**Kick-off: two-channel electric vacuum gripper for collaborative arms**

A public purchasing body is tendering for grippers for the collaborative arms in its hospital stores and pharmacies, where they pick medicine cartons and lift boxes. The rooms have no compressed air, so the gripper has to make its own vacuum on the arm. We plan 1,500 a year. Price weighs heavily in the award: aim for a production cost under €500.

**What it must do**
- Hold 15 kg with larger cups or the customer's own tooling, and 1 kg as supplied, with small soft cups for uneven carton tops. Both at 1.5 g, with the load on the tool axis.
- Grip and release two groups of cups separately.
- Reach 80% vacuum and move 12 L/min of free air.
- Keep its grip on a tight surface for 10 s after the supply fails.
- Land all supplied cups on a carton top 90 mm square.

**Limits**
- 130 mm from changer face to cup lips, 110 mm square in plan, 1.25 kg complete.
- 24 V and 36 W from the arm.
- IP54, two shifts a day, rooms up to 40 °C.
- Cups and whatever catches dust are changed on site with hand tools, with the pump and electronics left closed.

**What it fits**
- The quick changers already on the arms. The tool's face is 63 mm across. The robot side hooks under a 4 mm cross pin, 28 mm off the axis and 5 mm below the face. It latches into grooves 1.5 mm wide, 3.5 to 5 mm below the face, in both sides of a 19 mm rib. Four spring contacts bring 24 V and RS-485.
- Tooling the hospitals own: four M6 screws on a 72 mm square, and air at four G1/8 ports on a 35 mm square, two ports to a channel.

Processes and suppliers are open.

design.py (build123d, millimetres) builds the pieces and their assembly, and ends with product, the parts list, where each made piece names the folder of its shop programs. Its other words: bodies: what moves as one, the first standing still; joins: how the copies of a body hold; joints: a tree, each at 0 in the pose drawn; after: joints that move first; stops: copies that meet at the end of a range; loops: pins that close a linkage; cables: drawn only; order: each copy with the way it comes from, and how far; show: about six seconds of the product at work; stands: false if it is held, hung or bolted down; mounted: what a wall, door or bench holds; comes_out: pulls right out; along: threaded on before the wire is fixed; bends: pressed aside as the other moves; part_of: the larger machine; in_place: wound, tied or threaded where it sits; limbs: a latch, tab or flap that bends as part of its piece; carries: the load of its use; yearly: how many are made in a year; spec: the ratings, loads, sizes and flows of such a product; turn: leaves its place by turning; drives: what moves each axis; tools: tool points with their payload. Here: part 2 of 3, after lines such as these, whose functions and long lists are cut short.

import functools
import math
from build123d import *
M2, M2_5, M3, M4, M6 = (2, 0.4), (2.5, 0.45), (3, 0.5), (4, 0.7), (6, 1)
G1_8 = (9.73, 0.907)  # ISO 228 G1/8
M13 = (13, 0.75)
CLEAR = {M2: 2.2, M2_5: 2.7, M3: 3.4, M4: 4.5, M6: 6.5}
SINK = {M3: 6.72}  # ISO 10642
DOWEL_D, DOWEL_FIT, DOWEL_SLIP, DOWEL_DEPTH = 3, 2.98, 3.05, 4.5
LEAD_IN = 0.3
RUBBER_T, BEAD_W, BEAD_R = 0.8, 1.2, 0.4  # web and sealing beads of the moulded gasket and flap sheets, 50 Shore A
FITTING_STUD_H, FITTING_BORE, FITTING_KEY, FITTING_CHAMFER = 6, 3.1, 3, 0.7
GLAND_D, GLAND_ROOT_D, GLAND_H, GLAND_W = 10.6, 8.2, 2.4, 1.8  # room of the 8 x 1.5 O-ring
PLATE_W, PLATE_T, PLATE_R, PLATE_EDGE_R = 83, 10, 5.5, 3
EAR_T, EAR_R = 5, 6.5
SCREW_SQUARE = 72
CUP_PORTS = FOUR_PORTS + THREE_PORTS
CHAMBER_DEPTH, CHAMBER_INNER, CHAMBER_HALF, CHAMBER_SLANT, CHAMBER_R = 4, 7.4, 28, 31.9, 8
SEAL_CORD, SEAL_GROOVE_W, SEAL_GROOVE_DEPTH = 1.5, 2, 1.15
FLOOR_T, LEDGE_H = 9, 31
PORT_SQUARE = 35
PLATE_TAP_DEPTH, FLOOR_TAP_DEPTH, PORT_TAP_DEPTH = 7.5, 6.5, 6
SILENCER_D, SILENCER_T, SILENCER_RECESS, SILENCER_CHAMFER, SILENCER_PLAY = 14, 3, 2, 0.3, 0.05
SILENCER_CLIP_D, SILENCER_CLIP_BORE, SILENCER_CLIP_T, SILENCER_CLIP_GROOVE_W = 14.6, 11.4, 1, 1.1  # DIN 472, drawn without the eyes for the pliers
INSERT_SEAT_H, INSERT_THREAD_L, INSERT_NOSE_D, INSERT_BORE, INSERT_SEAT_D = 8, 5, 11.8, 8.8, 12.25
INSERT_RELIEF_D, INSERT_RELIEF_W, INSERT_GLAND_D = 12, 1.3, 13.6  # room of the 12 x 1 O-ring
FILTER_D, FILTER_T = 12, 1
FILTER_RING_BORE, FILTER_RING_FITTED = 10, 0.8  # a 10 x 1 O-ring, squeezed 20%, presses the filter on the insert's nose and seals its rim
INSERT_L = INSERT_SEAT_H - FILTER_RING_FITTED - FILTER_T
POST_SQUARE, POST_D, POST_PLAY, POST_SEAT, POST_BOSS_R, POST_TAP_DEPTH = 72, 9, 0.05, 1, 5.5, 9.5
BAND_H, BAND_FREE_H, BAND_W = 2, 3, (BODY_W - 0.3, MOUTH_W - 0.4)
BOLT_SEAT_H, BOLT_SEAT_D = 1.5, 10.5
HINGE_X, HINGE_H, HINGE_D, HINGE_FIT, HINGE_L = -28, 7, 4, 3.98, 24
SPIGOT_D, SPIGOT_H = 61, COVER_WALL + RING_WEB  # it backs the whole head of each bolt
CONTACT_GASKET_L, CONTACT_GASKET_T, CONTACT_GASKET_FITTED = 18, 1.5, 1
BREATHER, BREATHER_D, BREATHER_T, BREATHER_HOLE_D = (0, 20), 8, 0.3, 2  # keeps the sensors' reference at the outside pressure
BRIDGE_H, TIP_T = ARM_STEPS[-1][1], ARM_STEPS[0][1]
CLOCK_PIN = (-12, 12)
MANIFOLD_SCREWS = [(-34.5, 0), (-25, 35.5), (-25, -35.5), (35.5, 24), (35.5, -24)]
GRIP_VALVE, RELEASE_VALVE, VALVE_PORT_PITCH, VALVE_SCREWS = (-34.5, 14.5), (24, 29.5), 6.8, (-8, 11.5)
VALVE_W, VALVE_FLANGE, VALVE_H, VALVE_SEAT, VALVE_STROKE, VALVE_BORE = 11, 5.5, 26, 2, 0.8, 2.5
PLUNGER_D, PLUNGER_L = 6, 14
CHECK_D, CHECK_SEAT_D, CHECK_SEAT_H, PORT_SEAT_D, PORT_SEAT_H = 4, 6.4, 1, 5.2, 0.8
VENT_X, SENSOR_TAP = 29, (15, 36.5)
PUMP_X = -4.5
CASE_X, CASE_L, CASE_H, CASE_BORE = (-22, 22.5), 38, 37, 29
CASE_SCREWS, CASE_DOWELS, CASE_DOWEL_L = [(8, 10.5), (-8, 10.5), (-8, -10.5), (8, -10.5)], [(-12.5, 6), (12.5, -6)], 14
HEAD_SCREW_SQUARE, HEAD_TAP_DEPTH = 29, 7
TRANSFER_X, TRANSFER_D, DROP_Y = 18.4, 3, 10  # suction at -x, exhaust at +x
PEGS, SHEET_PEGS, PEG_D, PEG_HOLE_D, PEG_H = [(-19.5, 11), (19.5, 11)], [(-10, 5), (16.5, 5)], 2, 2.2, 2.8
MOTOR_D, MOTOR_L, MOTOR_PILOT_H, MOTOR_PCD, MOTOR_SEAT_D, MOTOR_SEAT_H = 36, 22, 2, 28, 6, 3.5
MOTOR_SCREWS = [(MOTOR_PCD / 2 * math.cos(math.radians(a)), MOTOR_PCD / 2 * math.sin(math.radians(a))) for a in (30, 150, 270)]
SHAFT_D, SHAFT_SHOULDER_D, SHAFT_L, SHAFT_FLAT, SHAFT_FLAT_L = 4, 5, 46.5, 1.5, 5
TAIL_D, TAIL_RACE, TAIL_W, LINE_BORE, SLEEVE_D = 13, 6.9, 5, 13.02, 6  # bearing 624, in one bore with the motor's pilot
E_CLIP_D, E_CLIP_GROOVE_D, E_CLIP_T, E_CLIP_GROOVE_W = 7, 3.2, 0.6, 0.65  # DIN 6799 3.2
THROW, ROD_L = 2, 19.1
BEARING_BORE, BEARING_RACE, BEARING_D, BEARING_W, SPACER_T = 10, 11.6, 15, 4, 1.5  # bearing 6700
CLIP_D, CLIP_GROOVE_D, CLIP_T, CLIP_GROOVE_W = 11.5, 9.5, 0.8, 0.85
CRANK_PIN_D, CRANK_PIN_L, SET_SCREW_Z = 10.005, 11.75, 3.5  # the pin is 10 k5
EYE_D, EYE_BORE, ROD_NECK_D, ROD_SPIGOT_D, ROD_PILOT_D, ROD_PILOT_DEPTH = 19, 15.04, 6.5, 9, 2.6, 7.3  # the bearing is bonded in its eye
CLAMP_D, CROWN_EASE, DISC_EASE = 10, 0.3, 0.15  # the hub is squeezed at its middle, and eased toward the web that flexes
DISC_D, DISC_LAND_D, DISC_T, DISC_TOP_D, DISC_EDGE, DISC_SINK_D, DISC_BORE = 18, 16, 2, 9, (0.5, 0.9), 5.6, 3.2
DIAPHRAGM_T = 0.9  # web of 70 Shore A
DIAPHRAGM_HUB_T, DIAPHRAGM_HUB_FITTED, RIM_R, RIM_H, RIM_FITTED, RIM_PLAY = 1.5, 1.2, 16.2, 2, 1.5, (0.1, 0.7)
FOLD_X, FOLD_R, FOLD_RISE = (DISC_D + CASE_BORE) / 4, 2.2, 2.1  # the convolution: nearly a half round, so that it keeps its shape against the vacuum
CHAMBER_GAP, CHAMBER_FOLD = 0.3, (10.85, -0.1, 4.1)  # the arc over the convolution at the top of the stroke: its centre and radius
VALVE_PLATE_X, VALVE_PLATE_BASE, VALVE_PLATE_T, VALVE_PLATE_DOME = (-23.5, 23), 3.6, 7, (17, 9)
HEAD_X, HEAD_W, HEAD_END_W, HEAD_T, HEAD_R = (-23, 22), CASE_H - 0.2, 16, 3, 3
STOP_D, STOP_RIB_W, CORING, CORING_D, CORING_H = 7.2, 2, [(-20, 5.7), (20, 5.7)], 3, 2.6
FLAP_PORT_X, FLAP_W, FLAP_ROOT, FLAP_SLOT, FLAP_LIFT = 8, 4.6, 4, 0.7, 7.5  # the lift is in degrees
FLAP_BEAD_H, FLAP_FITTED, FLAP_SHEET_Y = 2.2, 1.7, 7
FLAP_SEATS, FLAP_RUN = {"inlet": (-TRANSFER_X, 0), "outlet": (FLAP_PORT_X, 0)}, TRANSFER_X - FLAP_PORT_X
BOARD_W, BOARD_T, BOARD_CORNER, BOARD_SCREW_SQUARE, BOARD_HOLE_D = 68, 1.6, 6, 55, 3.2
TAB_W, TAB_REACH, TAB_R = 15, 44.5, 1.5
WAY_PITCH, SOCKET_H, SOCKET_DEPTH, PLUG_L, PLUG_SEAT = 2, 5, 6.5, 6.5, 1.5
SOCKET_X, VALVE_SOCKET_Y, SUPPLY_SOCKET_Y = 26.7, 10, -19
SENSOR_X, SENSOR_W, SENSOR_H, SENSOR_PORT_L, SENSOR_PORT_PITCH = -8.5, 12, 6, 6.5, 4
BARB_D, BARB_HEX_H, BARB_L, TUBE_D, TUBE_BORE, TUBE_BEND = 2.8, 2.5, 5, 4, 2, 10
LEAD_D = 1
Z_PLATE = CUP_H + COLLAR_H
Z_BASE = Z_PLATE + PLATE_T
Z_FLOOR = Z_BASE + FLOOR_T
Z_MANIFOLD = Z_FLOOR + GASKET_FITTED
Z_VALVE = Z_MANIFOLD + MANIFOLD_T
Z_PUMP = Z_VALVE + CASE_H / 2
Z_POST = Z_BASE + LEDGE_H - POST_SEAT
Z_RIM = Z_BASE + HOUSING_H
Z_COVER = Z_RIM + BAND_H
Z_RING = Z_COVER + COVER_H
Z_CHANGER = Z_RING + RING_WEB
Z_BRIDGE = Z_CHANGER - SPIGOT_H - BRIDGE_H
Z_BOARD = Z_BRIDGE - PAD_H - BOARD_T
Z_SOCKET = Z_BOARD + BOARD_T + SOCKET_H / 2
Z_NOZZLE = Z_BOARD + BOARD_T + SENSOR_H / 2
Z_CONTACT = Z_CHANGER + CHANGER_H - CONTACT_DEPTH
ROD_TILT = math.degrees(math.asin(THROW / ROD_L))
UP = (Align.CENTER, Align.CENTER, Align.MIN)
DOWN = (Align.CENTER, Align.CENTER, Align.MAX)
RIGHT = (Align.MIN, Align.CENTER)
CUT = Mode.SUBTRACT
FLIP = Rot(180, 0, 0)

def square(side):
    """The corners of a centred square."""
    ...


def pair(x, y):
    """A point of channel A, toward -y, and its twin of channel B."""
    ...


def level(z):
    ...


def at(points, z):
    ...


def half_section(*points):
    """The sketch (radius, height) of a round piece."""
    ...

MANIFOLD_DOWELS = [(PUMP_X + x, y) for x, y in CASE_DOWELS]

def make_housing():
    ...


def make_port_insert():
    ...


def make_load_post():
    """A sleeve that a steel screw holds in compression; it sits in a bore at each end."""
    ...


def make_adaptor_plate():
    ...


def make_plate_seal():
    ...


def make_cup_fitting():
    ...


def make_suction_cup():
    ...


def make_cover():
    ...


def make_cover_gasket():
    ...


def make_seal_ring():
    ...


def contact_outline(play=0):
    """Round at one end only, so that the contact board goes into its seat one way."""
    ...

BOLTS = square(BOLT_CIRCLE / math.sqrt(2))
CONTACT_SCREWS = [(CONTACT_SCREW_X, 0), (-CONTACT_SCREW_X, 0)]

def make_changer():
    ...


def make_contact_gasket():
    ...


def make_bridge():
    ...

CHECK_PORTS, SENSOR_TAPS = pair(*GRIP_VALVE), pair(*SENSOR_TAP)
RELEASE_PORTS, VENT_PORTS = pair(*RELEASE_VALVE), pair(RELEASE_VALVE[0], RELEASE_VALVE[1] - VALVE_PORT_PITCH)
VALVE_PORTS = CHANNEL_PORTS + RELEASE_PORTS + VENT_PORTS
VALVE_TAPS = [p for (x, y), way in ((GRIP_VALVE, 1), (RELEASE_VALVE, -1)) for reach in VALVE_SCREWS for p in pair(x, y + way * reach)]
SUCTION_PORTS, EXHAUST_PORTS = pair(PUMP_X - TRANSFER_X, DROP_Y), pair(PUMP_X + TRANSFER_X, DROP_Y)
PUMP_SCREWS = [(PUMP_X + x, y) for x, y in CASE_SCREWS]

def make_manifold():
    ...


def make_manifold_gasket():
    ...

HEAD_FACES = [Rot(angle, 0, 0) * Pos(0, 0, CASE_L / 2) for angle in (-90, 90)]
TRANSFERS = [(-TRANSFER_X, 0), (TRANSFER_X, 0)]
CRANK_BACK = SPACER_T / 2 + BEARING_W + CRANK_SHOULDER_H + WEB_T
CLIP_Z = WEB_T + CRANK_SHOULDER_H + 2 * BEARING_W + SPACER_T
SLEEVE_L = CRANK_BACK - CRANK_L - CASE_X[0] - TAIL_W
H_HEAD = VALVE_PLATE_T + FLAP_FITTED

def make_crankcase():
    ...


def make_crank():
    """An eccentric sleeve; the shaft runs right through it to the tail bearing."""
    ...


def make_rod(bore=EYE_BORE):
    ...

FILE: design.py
def make_clamp_disc():
    with BuildPart() as disc:
        revolve(half_section((0, 0), (CLAMP_D / 2, 0), (DISC_LAND_D / 2, DISC_EASE), (DISC_D / 2, DISC_EDGE[0]), (DISC_D / 2, DISC_EDGE[1]),
                             (DISC_TOP_D / 2, DISC_T), (0, DISC_T)), Axis.Z)
        with Locations((0, 0, DISC_T)):
            CounterSinkHole(DISC_BORE / 2, DISC_SINK_D / 2, counter_sink_angle=90)
    return disc.part


def rim_outline(outside, inside):
    """The diaphragm's bead and its two rings round the case's drillings, with this much room beside them."""
    with BuildSketch(mode=Mode.PRIVATE) as rim:
        Circle(RIM_R + BEAD_W / 2 + outside)
        with Locations(*TRANSFERS):
            Circle(TRANSFER_X - RIM_R + BEAD_W / 2 + outside)
        Circle(RIM_R - BEAD_W / 2 - inside, mode=CUT)
    return rim.sketch


def make_diaphragm():
    """The convolution rises toward the chamber, so that the vacuum keeps it filled; it rolls, and isn't stretched."""
    bore, hub = ROD_SPIGOT_D / 2 - 0.2, DISC_LAND_D / 2  # stretched over the spigot, which so has no play
    low, high = (DIAPHRAGM_HUB_FITTED - DIAPHRAGM_HUB_T) / 2, (DIAPHRAGM_HUB_FITTED + DIAPHRAGM_HUB_T) / 2
    with BuildPart() as diaphragm:
        with BuildSketch(Plane.XZ) as section:
            with Locations((FOLD_X, FOLD_RISE - FOLD_R)):
                Circle(FOLD_R + DIAPHRAGM_T)
            Rectangle(RIM_R, RIM_R, align=Align.MIN, mode=Mode.INTERSECT)
            Polygon((bore, low), (hub + 2 * low, low), (hub, 0), (RIM_R, 0), (RIM_R, DIAPHRAGM_T), (hub + high - DIAPHRAGM_T, DIAPHRAGM_T), (hub, high), (bore, high), align=None)
            with Locations((FOLD_X, FOLD_RISE - FOLD_R)):
                Circle(FOLD_R, mode=CUT)
            for height, radius in ((0, BEAD_R + DIAPHRAGM_T), (DIAPHRAGM_T, BEAD_R)):
                fillet([v for v in section.vertices() if abs(v.Y - height) < 0.01 and abs(v.X - FOLD_X) < FOLD_R + DIAPHRAGM_T], radius)
        revolve(axis=Axis.Z)
        extrude(rim_outline(0, 0), RIM_H, dir=(0, 0, 1))
        with at(TRANSFERS, RIM_H):
            Hole(TRANSFER_X - RIM_R - BEAD_W / 2)
    return diaphragm.part


def chamber_section():
    """The pumping chamber follows convolution and clamp disc at the top of the stroke, to keep the dead room small."""
    top, side, lip = THROW + ROD_L - CASE_L / 2 + DIAPHRAGM_HUB_FITTED + CHAMBER_GAP, DISC_D / 2 + CHAMBER_GAP, DIAPHRAGM_T + 0.1
    x, z, radius = CHAMBER_FOLD
    foot, groove = (x + math.sqrt(radius ** 2 - (lip - z) ** 2), lip), RIM_R - BEAD_W / 2
    with BuildSketch(Plane.XZ, mode=Mode.PRIVATE) as section:
        with BuildLine():
            RadiusArc((x, z + radius), foot, radius)
            Polyline(foot, (groove, lip), (groove, 0), (0, 0), (0, top + DISC_T), (DISC_TOP_D / 2, top + DISC_T), (side, top + DISC_EDGE[1] + 0.2),
                     (side + 0.2, top + CHAMBER_GAP), (x, z + radius))
        make_face()
    return section.sketch


def valve_plate_hollow():
    """The chamber, the groove that holds the diaphragm's bead, and the coring under the flaps' seats."""
    with BuildPart(mode=Mode.PRIVATE) as hollow:
        revolve(chamber_section(), Axis.Z)
        extrude(rim_outline(RIM_PLAY[1], RIM_PLAY[0]), RIM_FITTED, dir=(0, 0, 1))
        with at(CORING, 0):
            Cone(CORING_D / 2, CORING_D / 2 - 0.1, CORING_H, align=UP)
    return hollow.part


def head_outline(ends):
    """The octagon of valve plate and head."""
    half = [(ends[1], HEAD_END_W / 2), (HEAD_W / 2, HEAD_W / 2), (-HEAD_W / 2, HEAD_W / 2), (ends[0], HEAD_END_W / 2)]
    with BuildSketch(mode=Mode.PRIVATE) as outline:
        Polygon(*half, *[(x, -y) for x, y in half[::-1]], align=None)
        fillet(outline.vertices(), HEAD_R)
    return outline.sketch


def flap_sheet_outline(margin=0):
    side, end = FLAP_W / 2 + FLAP_SLOT + BEAD_W + margin, TRANSFER_X + TRANSFER_D / 2 + BEAD_W + margin
    with BuildSketch(mode=Mode.PRIVATE) as sheet:
        with Locations((-TRANSFER_X - side, -side)):
            RectangleRounded(TRANSFER_X + side + end, side + FLAP_SHEET_Y + margin, 2 * BEAD_W + margin, align=Align.MIN)
    return sheet.sketch


def make_valve_plate():
    """It lies on the case with its whole rim and bears the head on four stops and two ribs, so the screws' force passes both rubbers by."""
    hollow = valve_plate_hollow()
    with BuildPart() as plate:
        extrude(head_outline(VALVE_PLATE_X), VALVE_PLATE_BASE, taper=1)
        with Locations((0, 0, VALVE_PLATE_BASE)):
            Cone(*VALVE_PLATE_DOME, VALVE_PLATE_T - VALVE_PLATE_BASE, align=UP)
        extrude(flap_sheet_outline(0.4), VALVE_PLATE_T, taper=1)  # the flaps' seats
        with BuildSketch():
            with Locations(*square(HEAD_SCREW_SQUARE)):
                Circle(STOP_D / 2)
            with GridLocations(0, HEAD_SCREW_SQUARE, 1, 2):
                Rectangle(HEAD_SCREW_SQUARE, STOP_RIB_W)
        extrude(amount=H_HEAD, taper=0.6)
        with at(square(HEAD_SCREW_SQUARE), 0):
            Cone(CLEAR[M3] / 2 - 0.1, CLEAR[M3] / 2, H_HEAD, align=UP, mode=CUT)
        with at([*TRANSFERS, (-FLAP_PORT_X, 0), (FLAP_PORT_X, 0)], 0):
            Cone(TRANSFER_D / 2 - 0.1, TRANSFER_D / 2, VALVE_PLATE_T, align=UP, mode=CUT)
        add(hollow, mode=CUT)
        with at(PEGS, 0):  # both on one side, so that inlet and outlet can't change places
            Cone(PEG_D / 2 - 0.1, PEG_D / 2, PEG_H - 0.5, align=DOWN)
        with at(SHEET_PEGS, VALVE_PLATE_T):
            Cone(PEG_D / 2, PEG_D / 2 - 0.1, FLAP_FITTED - 0.2, align=UP)
    return plate.part


def flap_cells(margin=0):
    """Each cell holds a flap over its seat and the way from there to the next hole."""
    side = FLAP_W / 2 + FLAP_SLOT + margin
    with BuildSketch(mode=Mode.PRIVATE) as cells:
        with Locations(*[(x - side, -side) for x, _ in FLAP_SEATS.values()]):
            RectangleRounded(2 * side, side + FLAP_ROOT + margin, BEAD_W + margin, align=Align.MIN)
        for x, y in FLAP_SEATS.values():
            SlotCenterPoint((x + FLAP_RUN / 2, y), (x + FLAP_RUN, y), TRANSFER_D + 2 * margin)
    return cells.sketch


def make_flap_sheet():
    """Only the two closed beads are squeezed; both flaps lie on the valve plate and open toward the head."""
    with BuildPart() as sheet:
        extrude(flap_sheet_outline(), RUBBER_T)
        extrude(flap_cells(BEAD_W), FLAP_BEAD_H)
        extrude(flap_cells(), FLAP_BEAD_H, mode=CUT)
        with BuildSketch():
            with Locations(*[(x, -FLAP_W / 2) for x, _ in FLAP_SEATS.values()]):
                RectangleRounded(FLAP_W, FLAP_W / 2 + FLAP_ROOT + BEAD_W, BEAD_W, align=(Align.CENTER, Align.MIN))
        extrude(amount=RUBBER_T)
        with at(SHEET_PEGS, RUBBER_T):
            Hole(PEG_D / 2 + 0.05)
    return sheet.part


def pump_head_outline():
    with BuildSketch(mode=Mode.PRIVATE) as outline:
        add(head_outline(HEAD_X))
        with Locations(*square(HEAD_SCREW_SQUARE)):
            Circle(CLEAR[M3] / 2, mode=CUT)
    return outline.sketch


def make_pump_head():
    with BuildPart() as head:
        extrude(pump_head_outline(), HEAD_T)
    return head.part


# ---------------------------------------------------------------- boards

def ways(count):
    """The places of a plug's contacts."""
    return [(k - (count - 1) / 2) * WAY_PITCH for k in range(count)]


def make_control_board():
    with BuildPart() as board:
        with BuildSketch() as outline:
            Rectangle(BOARD_W, BOARD_W)
            chamfer(outline.vertices(), BOARD_CORNER)
            with Locations((SENSOR_X, 0)):  # a tab for each sensor
                Rectangle(TAB_W, 2 * TAB_REACH)
            fillet([v for v in outline.vertices() if abs(v.X - SENSOR_X) < TAB_W], TAB_R)
        extrude(amount=BOARD_T)
        with at(square(BOARD_SCREW_SQUARE), BOARD_T):
            Hole(BOARD_HOLE_D / 2)
    return board.part


def make_contact_board():
    with BuildPart() as board:
        extrude(contact_outline(), BOARD_T)
        with at(CONTACT_SCREWS, BOARD_T):
            Hole(CLEAR[M2] / 2)
    return board.part


# ---------------------------------------------------------------- bought parts

@functools.cache
def make_screw(head, d, length):
    """The origin is the middle of the face that bears on the work, or of a countersunk head's top."""
    width, height, key = {("cap", 2.5): (4.5, 2.5, 2), ("cap", 3): (5.5, 3, 2.5), ("cap", 6): (10, 6, 5), ("button", 2): (4, 1.6, 1.3), ("button", 3): (5.7, 1.65, 2),
                          ("button", 4): (7.6, 2.2, 2.5), ("sunk", 3): (SINK[M3], 0, 2), ("forming", 3): (DISC_SINK_D, 0, 2), ("set", 3): (3, 0, 1.5)}[head, d]
    top = {"cap": [(d / 2, 0), (width / 2, 0), (width / 2, 0.9 * height), (0.45 * width, height)],
           "button": [(d / 2, 0), (width / 2, 0), (width / 2, 0.15 * height), (0.42 * width, 0.55 * height), (0.24 * width, height)],
           "set": [(d / 2, 0)]}.get(head, [(d / 2, (d - width) / 2), (width / 2, 0)])
    with BuildPart() as screw:
        revolve(half_section((0, -length), (0.4 * d, -length), (d / 2, 0.1 * d - length), *top, (0, height)), Axis.Z)
        with BuildSketch(level(height)):
            RegularPolygon(key / 2, 6, major_radius=False)
        extrude(amount=-0.6 * key, mode=CUT)
    return screw.part


def make_plate_screw():
    with BuildPart() as screw:
        with BuildSketch(Plane.XZ):
            with BuildLine():
                Polyline((3, 3.6), (0, 3.6), (0, -10), (2.4, -10), (3, -9.4), (3, 0), (5.25, 0))
                RadiusArc((5.25, 0), (3, 3.6), -5.5)
            make_face()
        revolve(axis=Axis.Z)
        with BuildSketch(level(3.6)):  # T30 recess
            Circle(2.8)
            with PolarLocations(3.1, 6):
                Circle(1.1, mode=CUT)
        extrude(amount=-2.2, mode=CUT)
    return screw.part


def make_clip(outer, bore, thickness, gap):
    """An E-clip or a snap ring."""
    with BuildPart() as clip:
        with BuildSketch():
            Circle(outer / 2)
            Circle(bore / 2, mode=CUT)
            Rectangle(outer, gap, align=RIGHT, mode=CUT)
        extrude(amount=thickness)
    return clip.part


def make_silencer():
    with BuildPart() as silencer:
        Cylinder((SILENCER_D - SILENCER_PLAY) / 2, SILENCER_T, align=UP)
        chamfer(silencer.edges().filter_by(GeomType.CIRCLE), LEAD_IN)
    return silencer.part


@functools.cache
def make_ring(outer, bore, height):
    """Spacers, filter discs and bearing rings."""
    with BuildPart() as ring:
        Cylinder(outer / 2, height, align=UP)
        if bore:
            Hole(bore / 2)
    return ring.part


@functools.cache
def make_dowel(d, length):
    with BuildPart() as dowel:
        Cylinder(d / 2, length, align=UP)
        chamfer(dowel.edges().filter_by(GeomType.CIRCLE), d / 10)
    return dowel.part


@functools.cache
def make_o_ring(bore, cord):
    with BuildPart() as ring:
        Torus((bore + cord) / 2, cord / 2)
    return ring.part


def make_valve_body():
    """One port under the plunger, which its spring holds shut, and one beside it."""
    with BuildPart() as valve:
        with BuildSketch():
            with Locations((0, sum(VALVE_SCREWS) / 2)):
                RectangleRounded(VALVE_W, VALVE_SCREWS[1] - VALVE_SCREWS[0] + 5, 5)
        extrude(amount=VALVE_FLANGE)
        Cylinder(VALVE_W / 2 - 0.25, VALVE_H, align=UP)
        with at([(0, y) for y in VALVE_SCREWS], VALVE_FLANGE):
            Hole(CLEAR[M2_5] / 2)
        with Locations((0, 0), (0, VALVE_PORT_PITCH)):
            Cylinder(VALVE_BORE / 2, VALVE_SEAT, align=UP, mode=CUT)
        with Locations((0, 0, VALVE_SEAT)):
            Cylinder(PLUNGER_D / 2, PLUNGER_L + VALVE_STROKE, align=UP, mode=CUT)
        with BuildSketch(level(VALVE_SEAT)):
            SlotCenterPoint((0, VALVE_PORT_PITCH / 2), (0, VALVE_PORT_PITCH), VALVE_BORE)
        extrude(amount=VALVE_BORE, mode=CUT)
    return valve.part


def make_valve_plunger():
    with BuildPart() as plunger:
        with BuildSketch():
            Circle(PLUNGER_D / 2 - 0.04)
            Rectangle(PLUNGER_D, VALVE_BORE + 0.9, mode=Mode.INTERSECT)
        extrude(amount=PLUNGER_L)
    return plunger.part


def make_check_valve():
    with BuildPart() as valve:
        Cylinder(3, CHECK_SEAT_H + 0.2, align=UP)
        Cylinder(CHECK_D / 2 + 0.1, 1, align=DOWN)
        with BuildSketch(level(-1)):
            Circle(CHECK_D / 2 - 0.1)
        with BuildSketch(level(-3.6)):
            Ellipse(1.8, 0.8)
        loft()
        with BuildSketch():
            Ellipse(1.4, 0.45)
        extrude(amount=4, both=True, mode=CUT)
        Cylinder(VALVE_BORE / 2, 2, align=UP, mode=CUT)
    return valve.part


def make_barb():
    with BuildPart() as barb:
        with BuildSketch():
            RegularPolygon(5 / 2, 6, major_radius=False, rotation=30)
        extrude(amount=BARB_HEX_H)
        Cylinder(BARB_D / 2, BARB_HEX_H + BARB_L, align=UP)
        chamfer(barb.edges().group_by(Axis.Z)[-1], LEAD_IN)
        Cylinder(M3[0] / 2, 3, align=DOWN)
        Hole(BARB_D / 4)
    return barb.part


def make_sensor_tube():
    """It rises beside the board and bends over onto the sensor's nozzle."""
    height, run = Z_NOZZLE - Z_VALVE - BARB_HEX_H, SENSOR_X + SENSOR_W / 2 + SENSOR_PORT_L - BARB_L - SENSOR_TAP[0]
    with BuildPart() as tube:
        with BuildLine():
            FilletPolyline((0, 0, 0), (0, 0, height), (run, 0, height), radius=TUBE_BEND)
        with BuildSketch():
            Circle(TUBE_D / 2)
            Circle(TUBE_BORE / 2, mode=CUT)
        sweep()
    return tube.part


def make_motor_stator():
    with BuildPart() as stator:
        Cylinder(MOTOR_D / 2, MOTOR_L, align=DOWN)
        chamfer(stator.edges().group_by(Axis.Z)[0], 1)
        Cylinder(TAIL_D / 2 - 0.005, MOTOR_PILOT_H, align=UP)
        Hole(SHAFT_SHOULDER_D / 2 + 0.02)
        with Locations((0, 0, -6)):
            Cylinder(MOTOR_D / 2 - 2, MOTOR_L - 10, align=DOWN, mode=CUT)
        with at(MOTOR_SCREWS, 0):
            Cylinder(M3[0] / 2, 5, align=DOWN, mode=CUT)
    return stator.part


def make_motor_rotor():
    """The crank stands against the shaft's shoulder; an E-clip ends the row of crank, sleeve and tail bearing."""
    shoulder = CASE_X[1] - CRANK_BACK
    with BuildPart() as rotor:
        Cylinder(SHAFT_D / 2 - 0.005, SHAFT_L, align=UP)
        chamfer(rotor.edges().group_by(Axis.Z)[-1], LEAD_IN)
        with Locations((0, 0, shoulder)):
            Cylinder(SHAFT_SHOULDER_D / 2 - 0.005, shoulder + MOTOR_L - 0.5, align=DOWN)
        with Locations((0, SHAFT_FLAT + SHAFT_D / 2, shoulder + SET_SCREW_Z)):
            Box(SHAFT_D, SHAFT_D, SHAFT_FLAT_L, mode=CUT)
        with BuildSketch(level(CASE_X[1] - CASE_X[0])):
            Circle(SHAFT_D)
            Circle(E_CLIP_GROOVE_D / 2, mode=CUT)
        extrude(amount=E_CLIP_GROOVE_W, mode=CUT)
        with Locations((0, 0, -6.2)):
            Cylinder(MOTOR_D / 2 - 2.5, MOTOR_L - 10.4, align=DOWN)
    return rotor.part


def make_sensor():
    """The outer nozzle takes the tube; the inner one is the reference, open to the room under the cover."""
    nozzles = Plane.YZ.offset(SENSOR_W / 2).shift_origin((SENSOR_W / 2, 0, SENSOR_H / 2))
    with BuildPart() as sensor:
        Box(SENSOR_W, SENSOR_W, SENSOR_H, align=UP)
        with BuildSketch(nozzles):
            with GridLocations(SENSOR_PORT_PITCH, 0, 2, 1):
                Circle(BARB_D / 2)
                Circle(0.5, mode=CUT)
        extrude(amount=SENSOR_PORT_L)
        chamfer([e for e in sensor.edges().group_by(Axis.X)[-1] if e.radius > 1], LEAD_IN)
    return sensor.part


def plug_outline(count, tight=0):
    """A plug's section with its key; it holds in its socket by friction."""
    with BuildSketch(mode=Mode.PRIVATE) as outline:
        Rectangle(count * WAY_PITCH + 1.8 + tight, 3.2 + tight)
        with Locations((0, 1.6)):
            Rectangle(WAY_PITCH, 0.8)
    return outline.sketch


@functools.cache
def make_socket(count):
    with BuildPart() as socket:
        Box(count * WAY_PITCH + 4, SOCKET_H, SOCKET_DEPTH, align=UP)
        extrude(Pos(0, 0, PLUG_SEAT) * plug_outline(count), PLUG_L, mode=CUT)
    return socket.part


@functools.cache
def make_plug(count):
    with BuildPart() as plug:
        extrude(Pos(0, 0, PLUG_SEAT) * plug_outline(count, 0.06), PLUG_L)
    return plug.part


# ---------------------------------------------------------------- places

TO_PLUS_X = Plane.YZ.location
TO_MINUS_X = Plane(origin=(0, 0, 0), x_dir=(0, -1, 0), z_dir=(-1, 0, 0)).location
PUMP = Pos(PUMP_X, 0, Z_PUMP)
MOTOR = PUMP * Pos(CASE_X[1], 0, 0) * TO_MINUS_X
TAIL = PUMP * Pos(CASE_X[0], 0, 0) * TO_PLUS_X
CRANK = PUMP * Pos(CRANK_BACK, 0, 0) * TO_MINUS_X * Rot(0, 0, 180)
CRANK_PIN = PUMP * Pos(0, 0, -THROW)
RODS = [CRANK_PIN * Rot(0, 0, angle) * Rot(ROD_TILT, 0, 0) * Rot(0, 90, 0) for angle in (0, 180)]
CROWNS = [rod * Pos(0, ROD_L + DIAPHRAGM_HUB_FITTED, 0) * Rot(-90, 0, 0) for rod in RODS]
HEADS = [PUMP * face for face in HEAD_FACES]
VALVES = [Pos(*port, Z_VALVE) * Rot(0, 0, angle) for port, angle in zip(CHECK_PORTS + RELEASE_PORTS, (180, 0, 0, 180))]
SENSORS = pair(SENSOR_X, SENSOR_TAP[1] - SENSOR_PORT_PITCH / 2)
MOTOR_SOCKET = Pos(SOCKET_X, 0, Z_SOCKET) * TO_PLUS_X
VALVE_SOCKETS = [Pos(-SOCKET_X, side * VALVE_SOCKET_Y, Z_SOCKET) * TO_MINUS_X for side in (-1, 1)]
SUPPLY_SOCKET = Pos(0, SUPPLY_SOCKET_Y, Z_BOARD + BOARD_T)

if __name__ == "__main__":
    insert, post, fitting, cup, plate_screw = make_port_insert(), make_load_post(), make_cup_fitting(), make_suction_cup(), make_plate_screw()
    rod, disc, diaphragm, valve_plate, flaps, head = make_rod(), make_clamp_disc(), make_diaphragm(), make_valve_plate(), make_flap_sheet(), make_pump_head()
    valve, plunger, check, barb, tube, sensor = make_valve_body(), make_valve_plunger(), make_check_valve(), make_barb(), make_sensor_tube(), make_sensor()
    seal = make_plate_seal()
    assembly = Compound(children=[
        Pos(0, 0, Z_BASE) * make_housing(),  # Housing-1
        Pos(0, 0, Z_BASE + SILENCER_RECESS) * make_silencer(),  # Silencer-1
        Pos(0, 0, Z_BASE + SILENCER_RECESS - SILENCER_CLIP_T) * make_clip(SILENCER_CLIP_D, SILENCER_CLIP_BORE, SILENCER_CLIP_T, 3),  # Silencer clip-1
        *[Pos(*p, Z_BASE) * insert for p in square(PORT_SQUARE)],  # Port insert
        *[Pos(*p, Z_BASE + INSERT_RELIEF_W / 2) * make_o_ring(INSERT_RELIEF_D, 1) for p in square(PORT_SQUARE)],  # Insert O-ring
        *[Pos(*p, Z_BASE + INSERT_L) * make_ring(FILTER_D, 0, FILTER_T) for p in square(PORT_SQUARE)],  # Dust filter
        *[Pos(*p, Z_BASE + INSERT_SEAT_H - FILTER_RING_FITTED / 2) * make_o_ring(FILTER_RING_BORE, 1) for p in square(PORT_SQUARE)],  # Filter O-ring
        *[Pos(*p, Z_FLOOR - 4) * make_dowel(DOWEL_D, CASE_DOWEL_L) for p in MANIFOLD_DOWELS],  # Manifold dowel
        Pos(0, 0, Z_FLOOR) * make_manifold_gasket(),  # Manifold gasket-1
        Pos(0, 0, Z_MANIFOLD) * make_manifold(),  # Manifold-1
        *[Pos(*p, Z_VALVE) * make_screw("sunk", 3, 12) for p in MANIFOLD_SCREWS],  # Manifold screw
        *[Pos(*p, Z_VALVE - CHECK_SEAT_H) * check for p in CHECK_PORTS],  # Check valve
        *[Pos(*p, Z_VALVE - PORT_SEAT_H / 2) * make_o_ring(3, 1) for p in VALVE_PORTS + SUCTION_PORTS + EXHAUST_PORTS],  # Valve O-ring
        *[place * valve for place in VALVES],  # Solenoid valve
        *[place * Pos(0, 0, VALVE_SEAT) * plunger for place in VALVES],  # Valve plunger
        *[Pos(*p, Z_VALVE + VALVE_FLANGE) * make_screw("cap", 2.5, 10) for p in VALVE_TAPS],  # Valve screw
        *[Pos(*p, Z_VALVE) * barb for p in SENSOR_TAPS],  # Sensor barb
        *[Pos(*p, Z_VALVE + BARB_HEX_H) * tube for p in SENSOR_TAPS],  # Sensor tube
        *[Pos(*p, Z_MANIFOLD) * FLIP * make_screw("sunk", 3, 10) for p in PUMP_SCREWS],  # Pump screw
        PUMP * make_crankcase(),  # Crankcase-1
        MOTOR * make_motor_stator(),  # Motor stator-1
        MOTOR * make_motor_rotor(),  # Motor rotor-1
        *[MOTOR * Pos(*p, CASE_X[1] - CASE_X[0] - MOTOR_SEAT_H) * make_screw("cap", 3, 45) for p in MOTOR_SCREWS],  # Motor screw
        CRANK * make_crank(),  # Crank-1
        PUMP * Pos(CRANK_BACK - SET_SCREW_Z, 0, SHAFT_FLAT + 6) * make_screw("set", 3, 6),  # Set screw-1
        *[place * Pos(0, 0, SPACER_T / 2) * make_ring(BEARING_RACE, BEARING_BORE, BEARING_W) for place in RODS],  # Bearing inner ring
        *[place * Pos(0, 0, SPACER_T / 2) * make_ring(BEARING_D, BEARING_RACE + 0.1, BEARING_W) for place in RODS],  # Bearing outer ring
        RODS[1] * Pos(0, 0, -SPACER_T / 2) * make_ring(BEARING_RACE, BEARING_BORE + 0.1, SPACER_T),  # Bearing spacer-1
        CRANK * Pos(0, THROW, CLIP_Z) * make_clip(CLIP_D, CLIP_GROOVE_D, CLIP_T, 2),  # Crank clip-1
        TAIL * Pos(0, 0, TAIL_W) * make_ring(SLEEVE_D, SHAFT_D + 0.1, SLEEVE_L),  # Shaft sleeve-1
        TAIL * make_ring(TAIL_RACE, SHAFT_D, TAIL_W),  # Tail inner ring-1
        TAIL * make_ring(TAIL_D, TAIL_RACE + 0.1, TAIL_W),  # Tail outer ring-1
        TAIL * Pos(0, 0, -E_CLIP_T) * Rot(0, 0, -90) * make_clip(E_CLIP_D, E_CLIP_GROOVE_D, E_CLIP_T, 2.7),  # Shaft clip-1
        *[place * rod for place in RODS],  # Rod
        *[place * disc for place in CROWNS],  # Clamp disc
        *[place * Pos(0, 0, DISC_T) * make_screw("forming", 3, 10) for place in CROWNS],  # Disc screw
        *[place * diaphragm for place in HEADS],  # Diaphragm
        *[place * valve_plate for place in HEADS],  # Valve plate
        *[place * Pos(0, 0, VALVE_PLATE_T) * flaps for place in HEADS],  # Flap sheet
        *[place * Pos(0, 0, H_HEAD) * head for place in HEADS],  # Pump head
        *[place * Pos(*p, H_HEAD + HEAD_T) * make_screw("cap", 3, 18) for place in HEADS for p in square(HEAD_SCREW_SQUARE)],  # Head screw
        *[Pos(*p, Z_POST) * post for p in square(POST_SQUARE)],  # Load post
        Pos(0, 0, Z_BRIDGE) * make_bridge(),  # Bridge-1
        Pos(*CLOCK_PIN, Z_BRIDGE + BRIDGE_H - 5) * make_dowel(DOWEL_D, 8),  # Dowel-1
        *[Pos(*p, Z_BRIDGE + TIP_T) * make_screw("button", 4, 40) for p in square(POST_SQUARE)],  # Post screw
        Pos(0, 0, Z_BOARD) * make_control_board(),  # Control board-1
        *[Pos(*p, Z_BOARD) * FLIP * make_screw("button", 3, 8) for p in square(BOARD_SCREW_SQUARE)],  # Board screw
        *[Pos(*p, Z_BOARD + BOARD_T) * sensor for p in SENSORS],  # Vacuum sensor
        MOTOR_SOCKET * make_socket(9),  # Motor socket-1
        MOTOR_SOCKET * make_plug(9),  # Motor plug-1
        *[place * make_socket(4) for place in VALVE_SOCKETS],  # Valve socket
        *[place * make_plug(4) for place in VALVE_SOCKETS],  # Valve plug

        SUPPLY_SOCKET * make_socket(4),  # Supply socket-1
        SUPPLY_SOCKET * make_plug(4),  # Supply plug-1
        Pos(0, 0, Z_RIM + (BAND_H - BAND_FREE_H) / 2) * make_cover_gasket(),  # Cover gasket-1
        Pos(0, 0, Z_COVER) * make_cover(),  # Cover-1
        Pos(0, 0, Z_RING) * make_seal_ring(),  # Seal ring-1
        Pos(0, 0, Z_CHANGER) * make_changer(),  # Changer-1
        Pos(HINGE_X, HINGE_L / 2, Z_CHANGER + HINGE_H) * Rot(90, 0, 0) * make_dowel(HINGE_D, HINGE_L),  # Hinge pin-1
        Pos(*BREATHER, Z_CHANGER - SPIGOT_H - BREATHER_T) * make_ring(BREATHER_D, 0, BREATHER_T),  # Breather-1
        *[Pos(*p, Z_CHANGER + BOLT_SEAT_H) * make_screw("cap", 6, 14) for p in BOLTS],  # Changer bolt
        Pos(0, 0, Z_CONTACT - (CONTACT_GASKET_T + CONTACT_GASKET_FITTED) / 2) * make_contact_gasket(),  # Contact gasket-1
        Pos(0, 0, Z_CONTACT) * make_contact_board(),  # Contact board-1
        *[Pos(*p, Z_CONTACT + BOARD_T) * make_screw("button", 2, 5) for p in CONTACT_SCREWS],  # Contact screw
        Pos(0, 0, Z_PLATE) * make_adaptor_plate(),  # Adaptor plate-1
        *[Pos(0, 0, Z_BASE - SEAL_GROOVE_DEPTH) * Rot(0, 0, angle) * seal for angle in (0, 180)],  # Plate seal
        *[Pos(*p, Z_BASE - EAR_T) * FLIP * plate_screw for p in square(SCREW_SQUARE)],  # Plate screw
        *[Pos(*p, Z_PLATE) * fitting for p in CUP_PORTS],  # Cup fitting
        *[Pos(*p, Z_PLATE + GLAND_H - GLAND_W / 2) * make_o_ring(8, 1.5) for p in CUP_PORTS],  # Fitting O-ring
        *[Pos(*p, 0) * cup for p in CUP_PORTS],  # Suction cup
    ])


# ---------------------------------------------------------------- product

def copies(name, count, first=1):
    return [f"{name}-{k}" for k in range(first, first + count)]


def thread(size, male, start, end):
    return {"male": male, "d": size[0], "pitch": size[1], "from": list(start), "to": list(end)}


def tapped(size, points, z0, z1):
    return [thread(size, False, (*p, z0), (*p, z1)) for p in points]


def stud(size, z0, z1):
    return [thread(size, True, (0, 0, z0), (0, 0, z1))]


def made(name, material, finish, **more):
    return {name: {"folder": name.lower().replace(" ", "_"), "material": material, "finish": finish, **more}}


def bought(what, material, finish, grams, **more):
    return {"bought": what, "material": material, "finish": finish, "grams": grams, **more}


def put(names, way=None, travel=0):
    step = {"put": [names] if isinstance(names, str) else names}
    return {**step, "from": list(way), "travel": travel} if way else step


def lead(colour, *points):
    return {"d": LEAD_D, "finish": colour + " plastic", "through": [["body", list(p), list(way)] for p, way in points]}


def grip_lead(colour, side, way):
    y = side * (VALVE_SOCKET_Y - way)
    return lead(colour, ((GRIP_VALVE[0] - 3, y + side * (GRIP_VALVE[1] - VALVE_SOCKET_Y + WAY_PITCH), Z_VALVE + VALVE_H), ABOVE),
                ((-PLUG_END - 5, y, Z_SOCKET - 5), ABOVE), ((-PLUG_END, y, Z_SOCKET), PLUS_X))


def release_lead(colour, side, way):
    """It lies round the wall, behind the sensor's tube and the load post."""
    y, z, back = side * (VALVE_SOCKET_Y + way), Z_VALVE + VALVE_H + 3 + way * 0.7, (0, -side, 0)
    return lead(colour, ((RELEASE_VALVE[0] + way - WAY_PITCH, side * (RELEASE_VALVE[1] + 3), Z_VALVE + VALVE_H), ABOVE),
                ((RELEASE_VALVE[0] - 1, side * (RELEASE_VALVE[1] + 8), z), (0, side, 0)), ((SENSOR_TAP[0], side * LEAD_RUN, z), MINUS_X),
                ((-POST_SQUARE / 2, side * LEAD_RUN, z), MINUS_X), ((-LEAD_RUN, side * POST_SQUARE / 2, z), back), ((-LEAD_RUN, y + side * 7, z), back),
                ((-PLUG_END - 5, y, Z_SOCKET - 5), ABOVE), ((-PLUG_END, y, Z_SOCKET), PLUS_X))


def quarter_turn(angle):
    """A step of the pump: while one head sucks, the other blows out."""
    blowing = round(math.cos(math.radians(angle)))
    flaps = {f"{name} {k}": FLAP_LIFT * (blowing * side * way > 0) for k, side in ((1, 1), (2, -1)) for name, way in zip(FLAP_SEATS, (-1, 1))}
    return {"move": {"pump": angle, **flaps}, "seconds": 0.13, "steady": True}


def valves(*opened):
    """These valves are open, and the others shut."""
    return {name: VALVE_STROKE * (name in opened) for name in VALVE_JOINTS}


ABOVE, BELOW, PLUS_X, MINUS_X, PLUS_Y, MINUS_Y = (0, 0, 1), (0, 0, -1), (1, 0, 0), (-1, 0, 0), (0, 1, 0), (0, -1, 0)
ALUMINIUM, SATIN = "aluminium 6061-T6", "anodised aluminium"
MOTOR_NAME = "brushless DC motor 36 x 22, 24 V 20 W, 3800 rpm, 0.05 N m, with Hall sensors, winding thermistor, two ball bearings (25 N radial) and a stepped shaft 46.5 long"
VALVE_NAME = "2/2 solenoid valve 24 V 2 W, normally closed, 2.5 mm orifice, with return spring"
BEARING_NAME = "sealed ball bearing 6700-2RS C3, 10 x 15 x 4"
VALVE_JOINTS = {"valve A": "plunger A", "valve B": "plunger B", "release A": "release plunger A", "release B": "release plunger B"}
PLUG_END = SOCKET_X + PLUG_SEAT + PLUG_L
MOTOR_BACK = PUMP_X + CASE_X[1] + MOTOR_L
LEAD_RUN = 43
Z_LEADS = Z_PUMP + 13
Z_WIRE_WAY = Z_CHANGER

product = {
    "name": "Two-channel electric vacuum gripper",
    "yearly": 1500,
    "pieces": {
        **made("Housing", ALUMINIUM, SATIN, threads=tapped(M13, square(PORT_SQUARE), INSERT_RELIEF_W, PORT_TAP_DEPTH) + tapped(M4, square(POST_SQUARE), LEDGE_H - POST_SEAT, LEDGE_H - POST_SEAT - POST_TAP_DEPTH)),
        **made("Port insert", "stainless steel 303", "stainless steel", threads=stud(M13, INSERT_RELIEF_W, INSERT_THREAD_L)),
        **made("Manifold gasket", "rubber NBR", "black rubber"),
        **made("Manifold", ALUMINIUM, SATIN),
        **made("Crankcase", ALUMINIUM, "aluminium"),
        **made("Crank", "free-cutting steel 11SMnPb30", "blackened steel"),
        **made("Rod", "PPS-GF40", "#7a6246 plastic"),
        **made("Clamp disc", ALUMINIUM, "aluminium"),
        **made("Diaphragm", "rubber EPDM", "black rubber"),
        **made("Valve plate", "PPS-GF40", "#7a6246 plastic"),
        **made("Flap sheet", "rubber EPDM", "black rubber"),
        **made("Pump head", "aluminium 5052-H32", "aluminium"),
        **made("Load post", ALUMINIUM, "aluminium"),
        **made("Bridge", ALUMINIUM, "aluminium"),
        **made("Control board", "FR4", "green"),
        **made("Cover gasket", "foam", "#222324 plastic"),
        **made("Cover", "PC-ABS", "#1b1c1d plastic"),
        **made("Seal ring", "silicone", "#2a84c2 plastic"),
        **made("Changer", ALUMINIUM, SATIN),
        **made("Contact gasket", "foam", "#222324 plastic"),
        **made("Contact board", "FR4", "black"),
        **made("Adaptor plate", ALUMINIUM, SATIN, threads=tapped(G1_8, CUP_PORTS, GLAND_H, PLATE_T - CHAMBER_DEPTH)),
        **made("Plate seal", "rubber NBR", "black rubber"),
        **made("Cup fitting", ALUMINIUM, SATIN, threads=stud(G1_8, GLAND_H, FITTING_STUD_H)),
        **made("Suction cup", "silicone", "#aab0b3 plastic"),
        "Insert O-ring": {"bought": "ORING 12x1"},
        "Filter O-ring": {"bought": "ORING 10x1"},
        "Valve O-ring": {"bought": "ORING 3x1"},
        "Fitting O-ring": {"bought": "ORING 8x1.5"},
        "Dowel": {"bought": "ISO2338 3x8"},
        "Manifold dowel": {"bought": "ISO2338 3x14"},
        "Hinge pin": {"bought": "ISO2338 4x24"},
        "Manifold screw": {"bought": "ISO10642 M3x12"},
        "Pump screw": {"bought": "ISO10642 M3x10"},
        "Valve screw": {"bought": "ISO4762 M2.5x10"},
        "Motor screw": {"bought": "ISO4762 M3x45"},
        "Set screw": {"bought": "ISO4026 M3x6"},
        "Head screw": {"bought": "ISO4762 M3x18"},
        "Post screw": {"bought": "ISO7380 M4x40"},
        "Board screw": {"bought": "ISO7380 M3x8"},
        "Contact screw": {"bought": "ISO7045 M2x5"},
        "Tail inner ring": {"bought": "BEARING 624"},
        "Tail outer ring": {"bought": "BEARING 624"},
        "Shaft clip": {"bought": "DIN6799 3.2"},
        "Bearing inner ring": bought(BEARING_NAME, "bearing steel 100Cr6", "steel", 0.6),
        "Bearing outer ring": bought(BEARING_NAME, "bearing steel 100Cr6", "steel", 1.2),
        "Crank clip": bought("snap ring SW 10 for shafts, without lugs", "spring steel", "blackened steel", 0.2),
        "Bearing spacer": bought("inner ring spacer 10 x 11.6 x 1.5", "stainless steel 304", "steel", 0.3),
        "Shaft sleeve": bought("spacer sleeve 4 x 6 x 10", "stainless steel 304", "steel", 1.2),
        "Changer bolt": bought("self-sealing socket cap screw M6 x 14, A2, ISO 4762 form", "stainless steel 304", "stainless steel", 5.5,
                               threads=stud(M6, 0, -14)),  # the O-ring under its head is not drawn
        "Plate screw": bought("round head screw M6 x 10, Torx T30, A2", "stainless steel 304", "chrome", 3.9, threads=stud(M6, 0, -10)),
        "Disc screw": bought("countersunk thread-forming screw for plastics 3 x 10", "stainless steel 304", "stainless steel", 0.6, threads=stud((3, -1.3), -1.3, -10)),
        "Dust filter": bought("porous sintered PE filter disc 12 x 1, 50 micron", "HDPE", "white plastic", 0.1),
        "Silencer": bought("porous sintered bronze silencer disc 14 x 3, 80 micron", "sintered bronze", "bronze", 2.5),
        "Silencer clip": bought("retaining ring DIN 472 14 x 1, stainless", "spring steel", "stainless steel", 0.5),
        "Breather": bought("self-adhesive breather patch 8 mm, waterproof porous membrane on a PET carrier", "PET", "white plastic", 0.02),
        "Check valve": bought("duckbill check valve 4 mm, flange 6 mm", "silicone", "red rubber", 0.1),
        "Solenoid valve": bought(VALVE_NAME, "PBT-GF30", "dark grey plastic", 11),
        "Valve plunger": bought(VALVE_NAME, "stainless steel 430", "steel", 2),
        "Sensor barb": bought("hose barb M3 for 2 mm bore, with its seal", "brass C360", "nickel", 0.7, threads=stud(M3, 0, -3)),
        "Sensor tube": bought("silicone tube 4 x 2", "silicone", "#5aa0dc plastic", 0.6),
        "Motor stator": bought(MOTOR_NAME, "steel DC01", "black paint", 60, threads=tapped(M3, MOTOR_SCREWS, 0, -5)),
        "Motor rotor": bought(MOTOR_NAME, "steel C45", "steel", 32),
        "Vacuum sensor": bought("differential pressure sensor XGZP6899A, -100 to 100 kPa, 5 V", "PPS-GF40", "black plastic", 1.2),
        "Motor socket": bought("JST PH socket S9B-PH-SM4-TB, 2 A", "PA6", "white plastic", 0.8),
        "Valve socket": bought("JST PH socket S4B-PH-SM4-TB, 2 A", "PA6", "white plastic", 0.4),
        "Supply socket": bought("JST PH socket B4B-PH-SM4-TB, 2 A", "PA6", "white plastic", 0.4),
        "Motor plug": bought("JST PH plug PHR-9, 2 A", "PA6", "white plastic", 0.5),
        "Valve plug": bought("JST PH plug PHR-4, 2 A", "PA6", "white plastic", 0.3),
        "Supply plug": bought("JST PH plug PHR-4, 2 A", "PA6", "white plastic", 0.3),
    },
    "bodies": {
        "body": ["Housing-1"],
        "crank": ["Motor rotor-1", "Crank-1", "Set screw-1", "Crank clip-1", "Bearing spacer-1", *copies("Bearing inner ring", 2), "Shaft sleeve-1", "Tail inner ring-1", "Shaft clip-1"],
        **{f"rod {k}": [f"Rod-{k}", f"Bearing outer ring-{k}", f"Clamp disc-{k}", f"Disc screw-{k}"] for k in (1, 2)},
        **{body: [f"Valve plunger-{k}"] for k, body in enumerate(VALVE_JOINTS.values(), 1)},
        "plate": ["Adaptor plate-1", *copies("Plate seal", 2), *copies("Cup fitting", 7), *copies("Fitting O-ring", 7), *copies("Suction cup", 7)],
        **{f"screw {k}": [f"Plate screw-{k}"] for k in range(1, 5)},
    },
    # Set screw, motor screws, head screws, pump screws, valve screws, manifold screws, board screws, post screws and changer bolts are bought with a dry nylon patch
    # (DIN 267-28) and go in without any liquid; the patch is not drawn
    # Torques: post screws 2 N m (2.5 kN, 53 MPa in the post), head screws 0.5 N m (16 MPa on the valve plate's stops), other M3 screws 1 N m.
    "joins": [
        ["Silencer clip-1", "Housing-1", "snap"], *[[dowel, "Manifold-1", "press"] for dowel in copies("Manifold dowel", 2)], ["Dowel-1", "Bridge-1", "press"],
        ["Hinge pin-1", "Changer-1", "press"], ["Breather-1", "Changer-1", "glue"], ["Crank clip-1", "Crank-1", "snap"], ["Shaft clip-1", "Motor rotor-1", "snap"],
        # The outer rings slip in with retaining compound: they keep their clearance, and the tail bearing lines up with the motor's shaft before it sets.
        *[[f"Bearing outer ring-{k}", f"Rod-{k}", "glue"] for k in (1, 2)], ["Tail outer ring-1", "Crankcase-1", "glue"],
        *[[ring, "Crank-1", "press"] for ring in copies("Bearing inner ring", 2)],
        *[[part, "Control board-1", "solder"] for part in ("Motor socket-1", "Supply socket-1", *copies("Valve socket", 2), *copies("Vacuum sensor", 2))],
        # The tubes are stretched by hand over barbs and nozzles, which are drawn as plain spigots
        *[[f"Sensor tube-{k}", f"{end}-{k}", "press"] for k in (1, 2) for end in ("Sensor barb", "Vacuum sensor")],
        # A check valve is pushed in by hand; the solenoid valve then traps its flange
        *[[check, "Manifold-1", "press"] for check in copies("Check valve", 2)],
        # The plugs hold by their friction locks and pull out by hand
        ["Motor plug-1", "Motor socket-1", "press"], ["Supply plug-1", "Supply socket-1", "press"],
        *[[f"Valve plug-{k}", f"Valve socket-{k}", "press"] for k in (1, 2)],
        # A cup is stretched over its nipple by hand, and its bead sits in the neck
        *[[f"Suction cup-{k}", f"Cup fitting-{k}", "press"] for k in range(1, 8)],
    ],
    "joints": [
        {"name": "pump", "type": "hinge", "on": "body", "moves": "crank", "at": [PUMP_X + CASE_X[1], 0, Z_PUMP], "axis": PLUS_X},
        *[{"name": f"rod {k}", "type": "hinge", "on": "crank", "moves": f"rod {k}", "at": [PUMP_X + side * (SPACER_T + BEARING_W) / 2, 0, Z_PUMP - THROW], "axis": PLUS_X}
          for k, side in ((1, 1), (2, -1))],
        # A channel's grip valve joins it to the pump and its release valve to the silencer; with both shut it holds its own vacuum.
        *[{"name": name, "type": "slide", "on": "body", "moves": body, "at": [*port, Z_VALVE + VALVE_SEAT + PLUNGER_L / 2], "axis": ABOVE, "range": [0, VALVE_STROKE]}
          for (name, body), port in zip(VALVE_JOINTS.items(), CHECK_PORTS + RELEASE_PORTS)],
        # A plate screw leaves its thread after five turns and is then drawn out by hand
        *[{"name": f"screw {k}", "type": "screw", "on": "body", "moves": f"screw {k}", "at": [*p, Z_BASE], "axis": BELOW, "pitch": M6[1], "range": [0, 20 * 360],
           "comes_out": True} for k, p in enumerate(square(SCREW_SQUARE), 1)],
        # The plate has no pivot: it is taken off and screwed on again in one of four positions
        {"name": "plate", "type": "turn-slide", "on": "body", "moves": "plate", "at": [0, 0, Z_BASE], "axis": BELOW, "range": {"slide": [0, 4], "turn": [0, 270]},
         "comes_out": True, "after": {**{f"screw {k}": 20 * 360 for k in range(1, 5)}, "plate.slide": 4}},
    ],
    "loops": [{"between": ["body", f"rod {k}"], "type": "slot", "at": [PUMP_X, side * CASE_L / 2, Z_PUMP], "axis": PLUS_X, "along": PLUS_Y} for k, side in ((1, 1), (2, -1))],
    # The air bends the flaps off their seats: the inlet flap on the suction stroke, the outlet flap on the way back.
    "limbs": [{"name": f"{name} {k}", "of": f"Flap sheet-{k}", "at": [PUMP_X + x, end * (CASE_L / 2 + VALVE_PLATE_T + RUBBER_T / 2), Z_PUMP - end * (FLAP_ROOT - 0.1)],
               "axis": MINUS_X, "range": [0, FLAP_LIFT], "box": [[x - FLAP_W / 2 - 0.1, -FLAP_W / 2 - 0.1, -0.1], [x + FLAP_W / 2 + 0.1, FLAP_ROOT - 0.1, RUBBER_T + 0.1]]}
              for k, end in ((1, 1), (2, -1)) for name, (x, _) in FLAP_SEATS.items()],
    # A diaphragm's hub is clamped between crown and disc, and rocks and strokes with them; it is drawn as moulded
    "bends": [[f"Diaphragm-{k}", f"{part}-{k}"] for k in (1, 2) for part in ("Rod", "Clamp disc", "Disc screw")],
    "stops": [{"joint": name, "at": end, "between": [f"Valve plunger-{k}", f"Solenoid valve-{k}"]} for k, name in enumerate(VALVE_JOINTS, 1) for end in (0, VALVE_STROKE)],
    "drives": [
        {"joint": "pump", "by": ["Motor stator-1", "Motor rotor-1"], "rated": 0.05, "peak": 0.1, "speed": 3800 * 6, "brake": False},  # the speed for 12 L/min of free air
        *[{"joint": name, "by": [f"Solenoid valve-{k}", f"Valve plunger-{k}"], "rated": 2, "peak": 3, "speed": 100, "brake": False} for k, name in enumerate(VALVE_JOINTS, 1)],
    ],
    "tools": [{"on": "Adaptor plate-1", "at": [0, 0, 0], "payload_kg": 15}],  # the body's rating, with 40 mm cups; these seven small ones lift 1 kg
    # Rails: 24 V, 1.5 A at most, from the robot's tool supply over the contact board and four leads (24 V, 0 V, RS-485 A and B) to J1, behind a 2 A fuse;
    #   5 V, 0.1 A, from the step-down converter U1, for controller, transceiver and sensors.
    # Pump motor: three-phase bridge U4 (2.5 A peak), J2 ways 1 to 3. Its comparator cuts it off at 1.25 A from the rail: 1.45 A with two valves and the logic.
    #   The controller U2 holds the phases to 2 A, which they reach at low speed only. Hall sensors: J2 ways 4 to 8; winding thermistor: way 9, and U2 stops the pump at 100 C.
    # Valves: 24 V, 85 mA, one a channel at a time, switched by Q1 to Q4 over J3 (A) and J4 (B). Vacuum sensors U5 and U6 sit on the board, on analogue inputs of U2.
    #   A grip valve pulls in at full voltage for 50 ms and is then held at half, by PWM from timer 2 of U2; a release valve is only pulsed, for 0.2 s.
    # All leads are AWG 24 in PTFE. There is no brake, fan or stop button: the robot's stop cuts the tool supply, all valves shut, and the grip stays until it leaks away.
    # The supply leads have a loop in the bridge's hub, so that the changer lifts far enough to reach their plug.
    "cables": [
        *[lead(colour, ((x, SUPPLY_SOCKET_Y, Z_BOARD + BOARD_T + PLUG_SEAT + PLUG_L), ABOVE), ((x, SUPPLY_SOCKET_Y, Z_WIRE_WAY - 6), ABOVE),
               ((x, SUPPLY_SOCKET_Y + 6, Z_WIRE_WAY), PLUS_Y), ((x, -10.5, Z_WIRE_WAY), PLUS_Y), ((x, -6.5, Z_WIRE_WAY - 4), BELOW),
               ((x, -6.5, Z_BRIDGE + 5), BELOW), ((x, -2.5, Z_BRIDGE + 1), PLUS_Y), ((x, 1.5, Z_BRIDGE + 5), ABOVE), ((x, 0, Z_CONTACT), ABOVE))
          for x, colour in zip(ways(4), ("red", "black", "white", "green"))],
        *[lead(colour, ((MOTOR_BACK, 0.7 * y, Z_LEADS), PLUS_X), ((MOTOR_BACK + 4.5, 0.85 * y, (Z_LEADS + Z_SOCKET) / 2), ABOVE), ((PLUG_END, y, Z_SOCKET), MINUS_X))
          for y, colour in zip(ways(9), ("brown", "orange", "yellow", "red", "black", "blue", "green", "white", "grey"))],
        *[route(colour, side, way) for route in (grip_lead, release_lead) for side in (-1, 1) for way, colour in zip(ways(4)[2:], ("black", "red"))],
    ],
    "order": [
        put("Housing-1"),
        put("Silencer-1", BELOW, 10),
        put("Silencer clip-1", BELOW, 10),
        put(copies("Filter O-ring", 4), BELOW, 12),
        put(copies("Dust filter", 4), BELOW, 12),
        *[step for k in range(1, 5) for step in ({"group": f"port {k}", "steps": [put(f"Port insert-{k}"), put(f"Insert O-ring-{k}", ABOVE, 10)]}, put(f"@port {k}", BELOW, 12))],
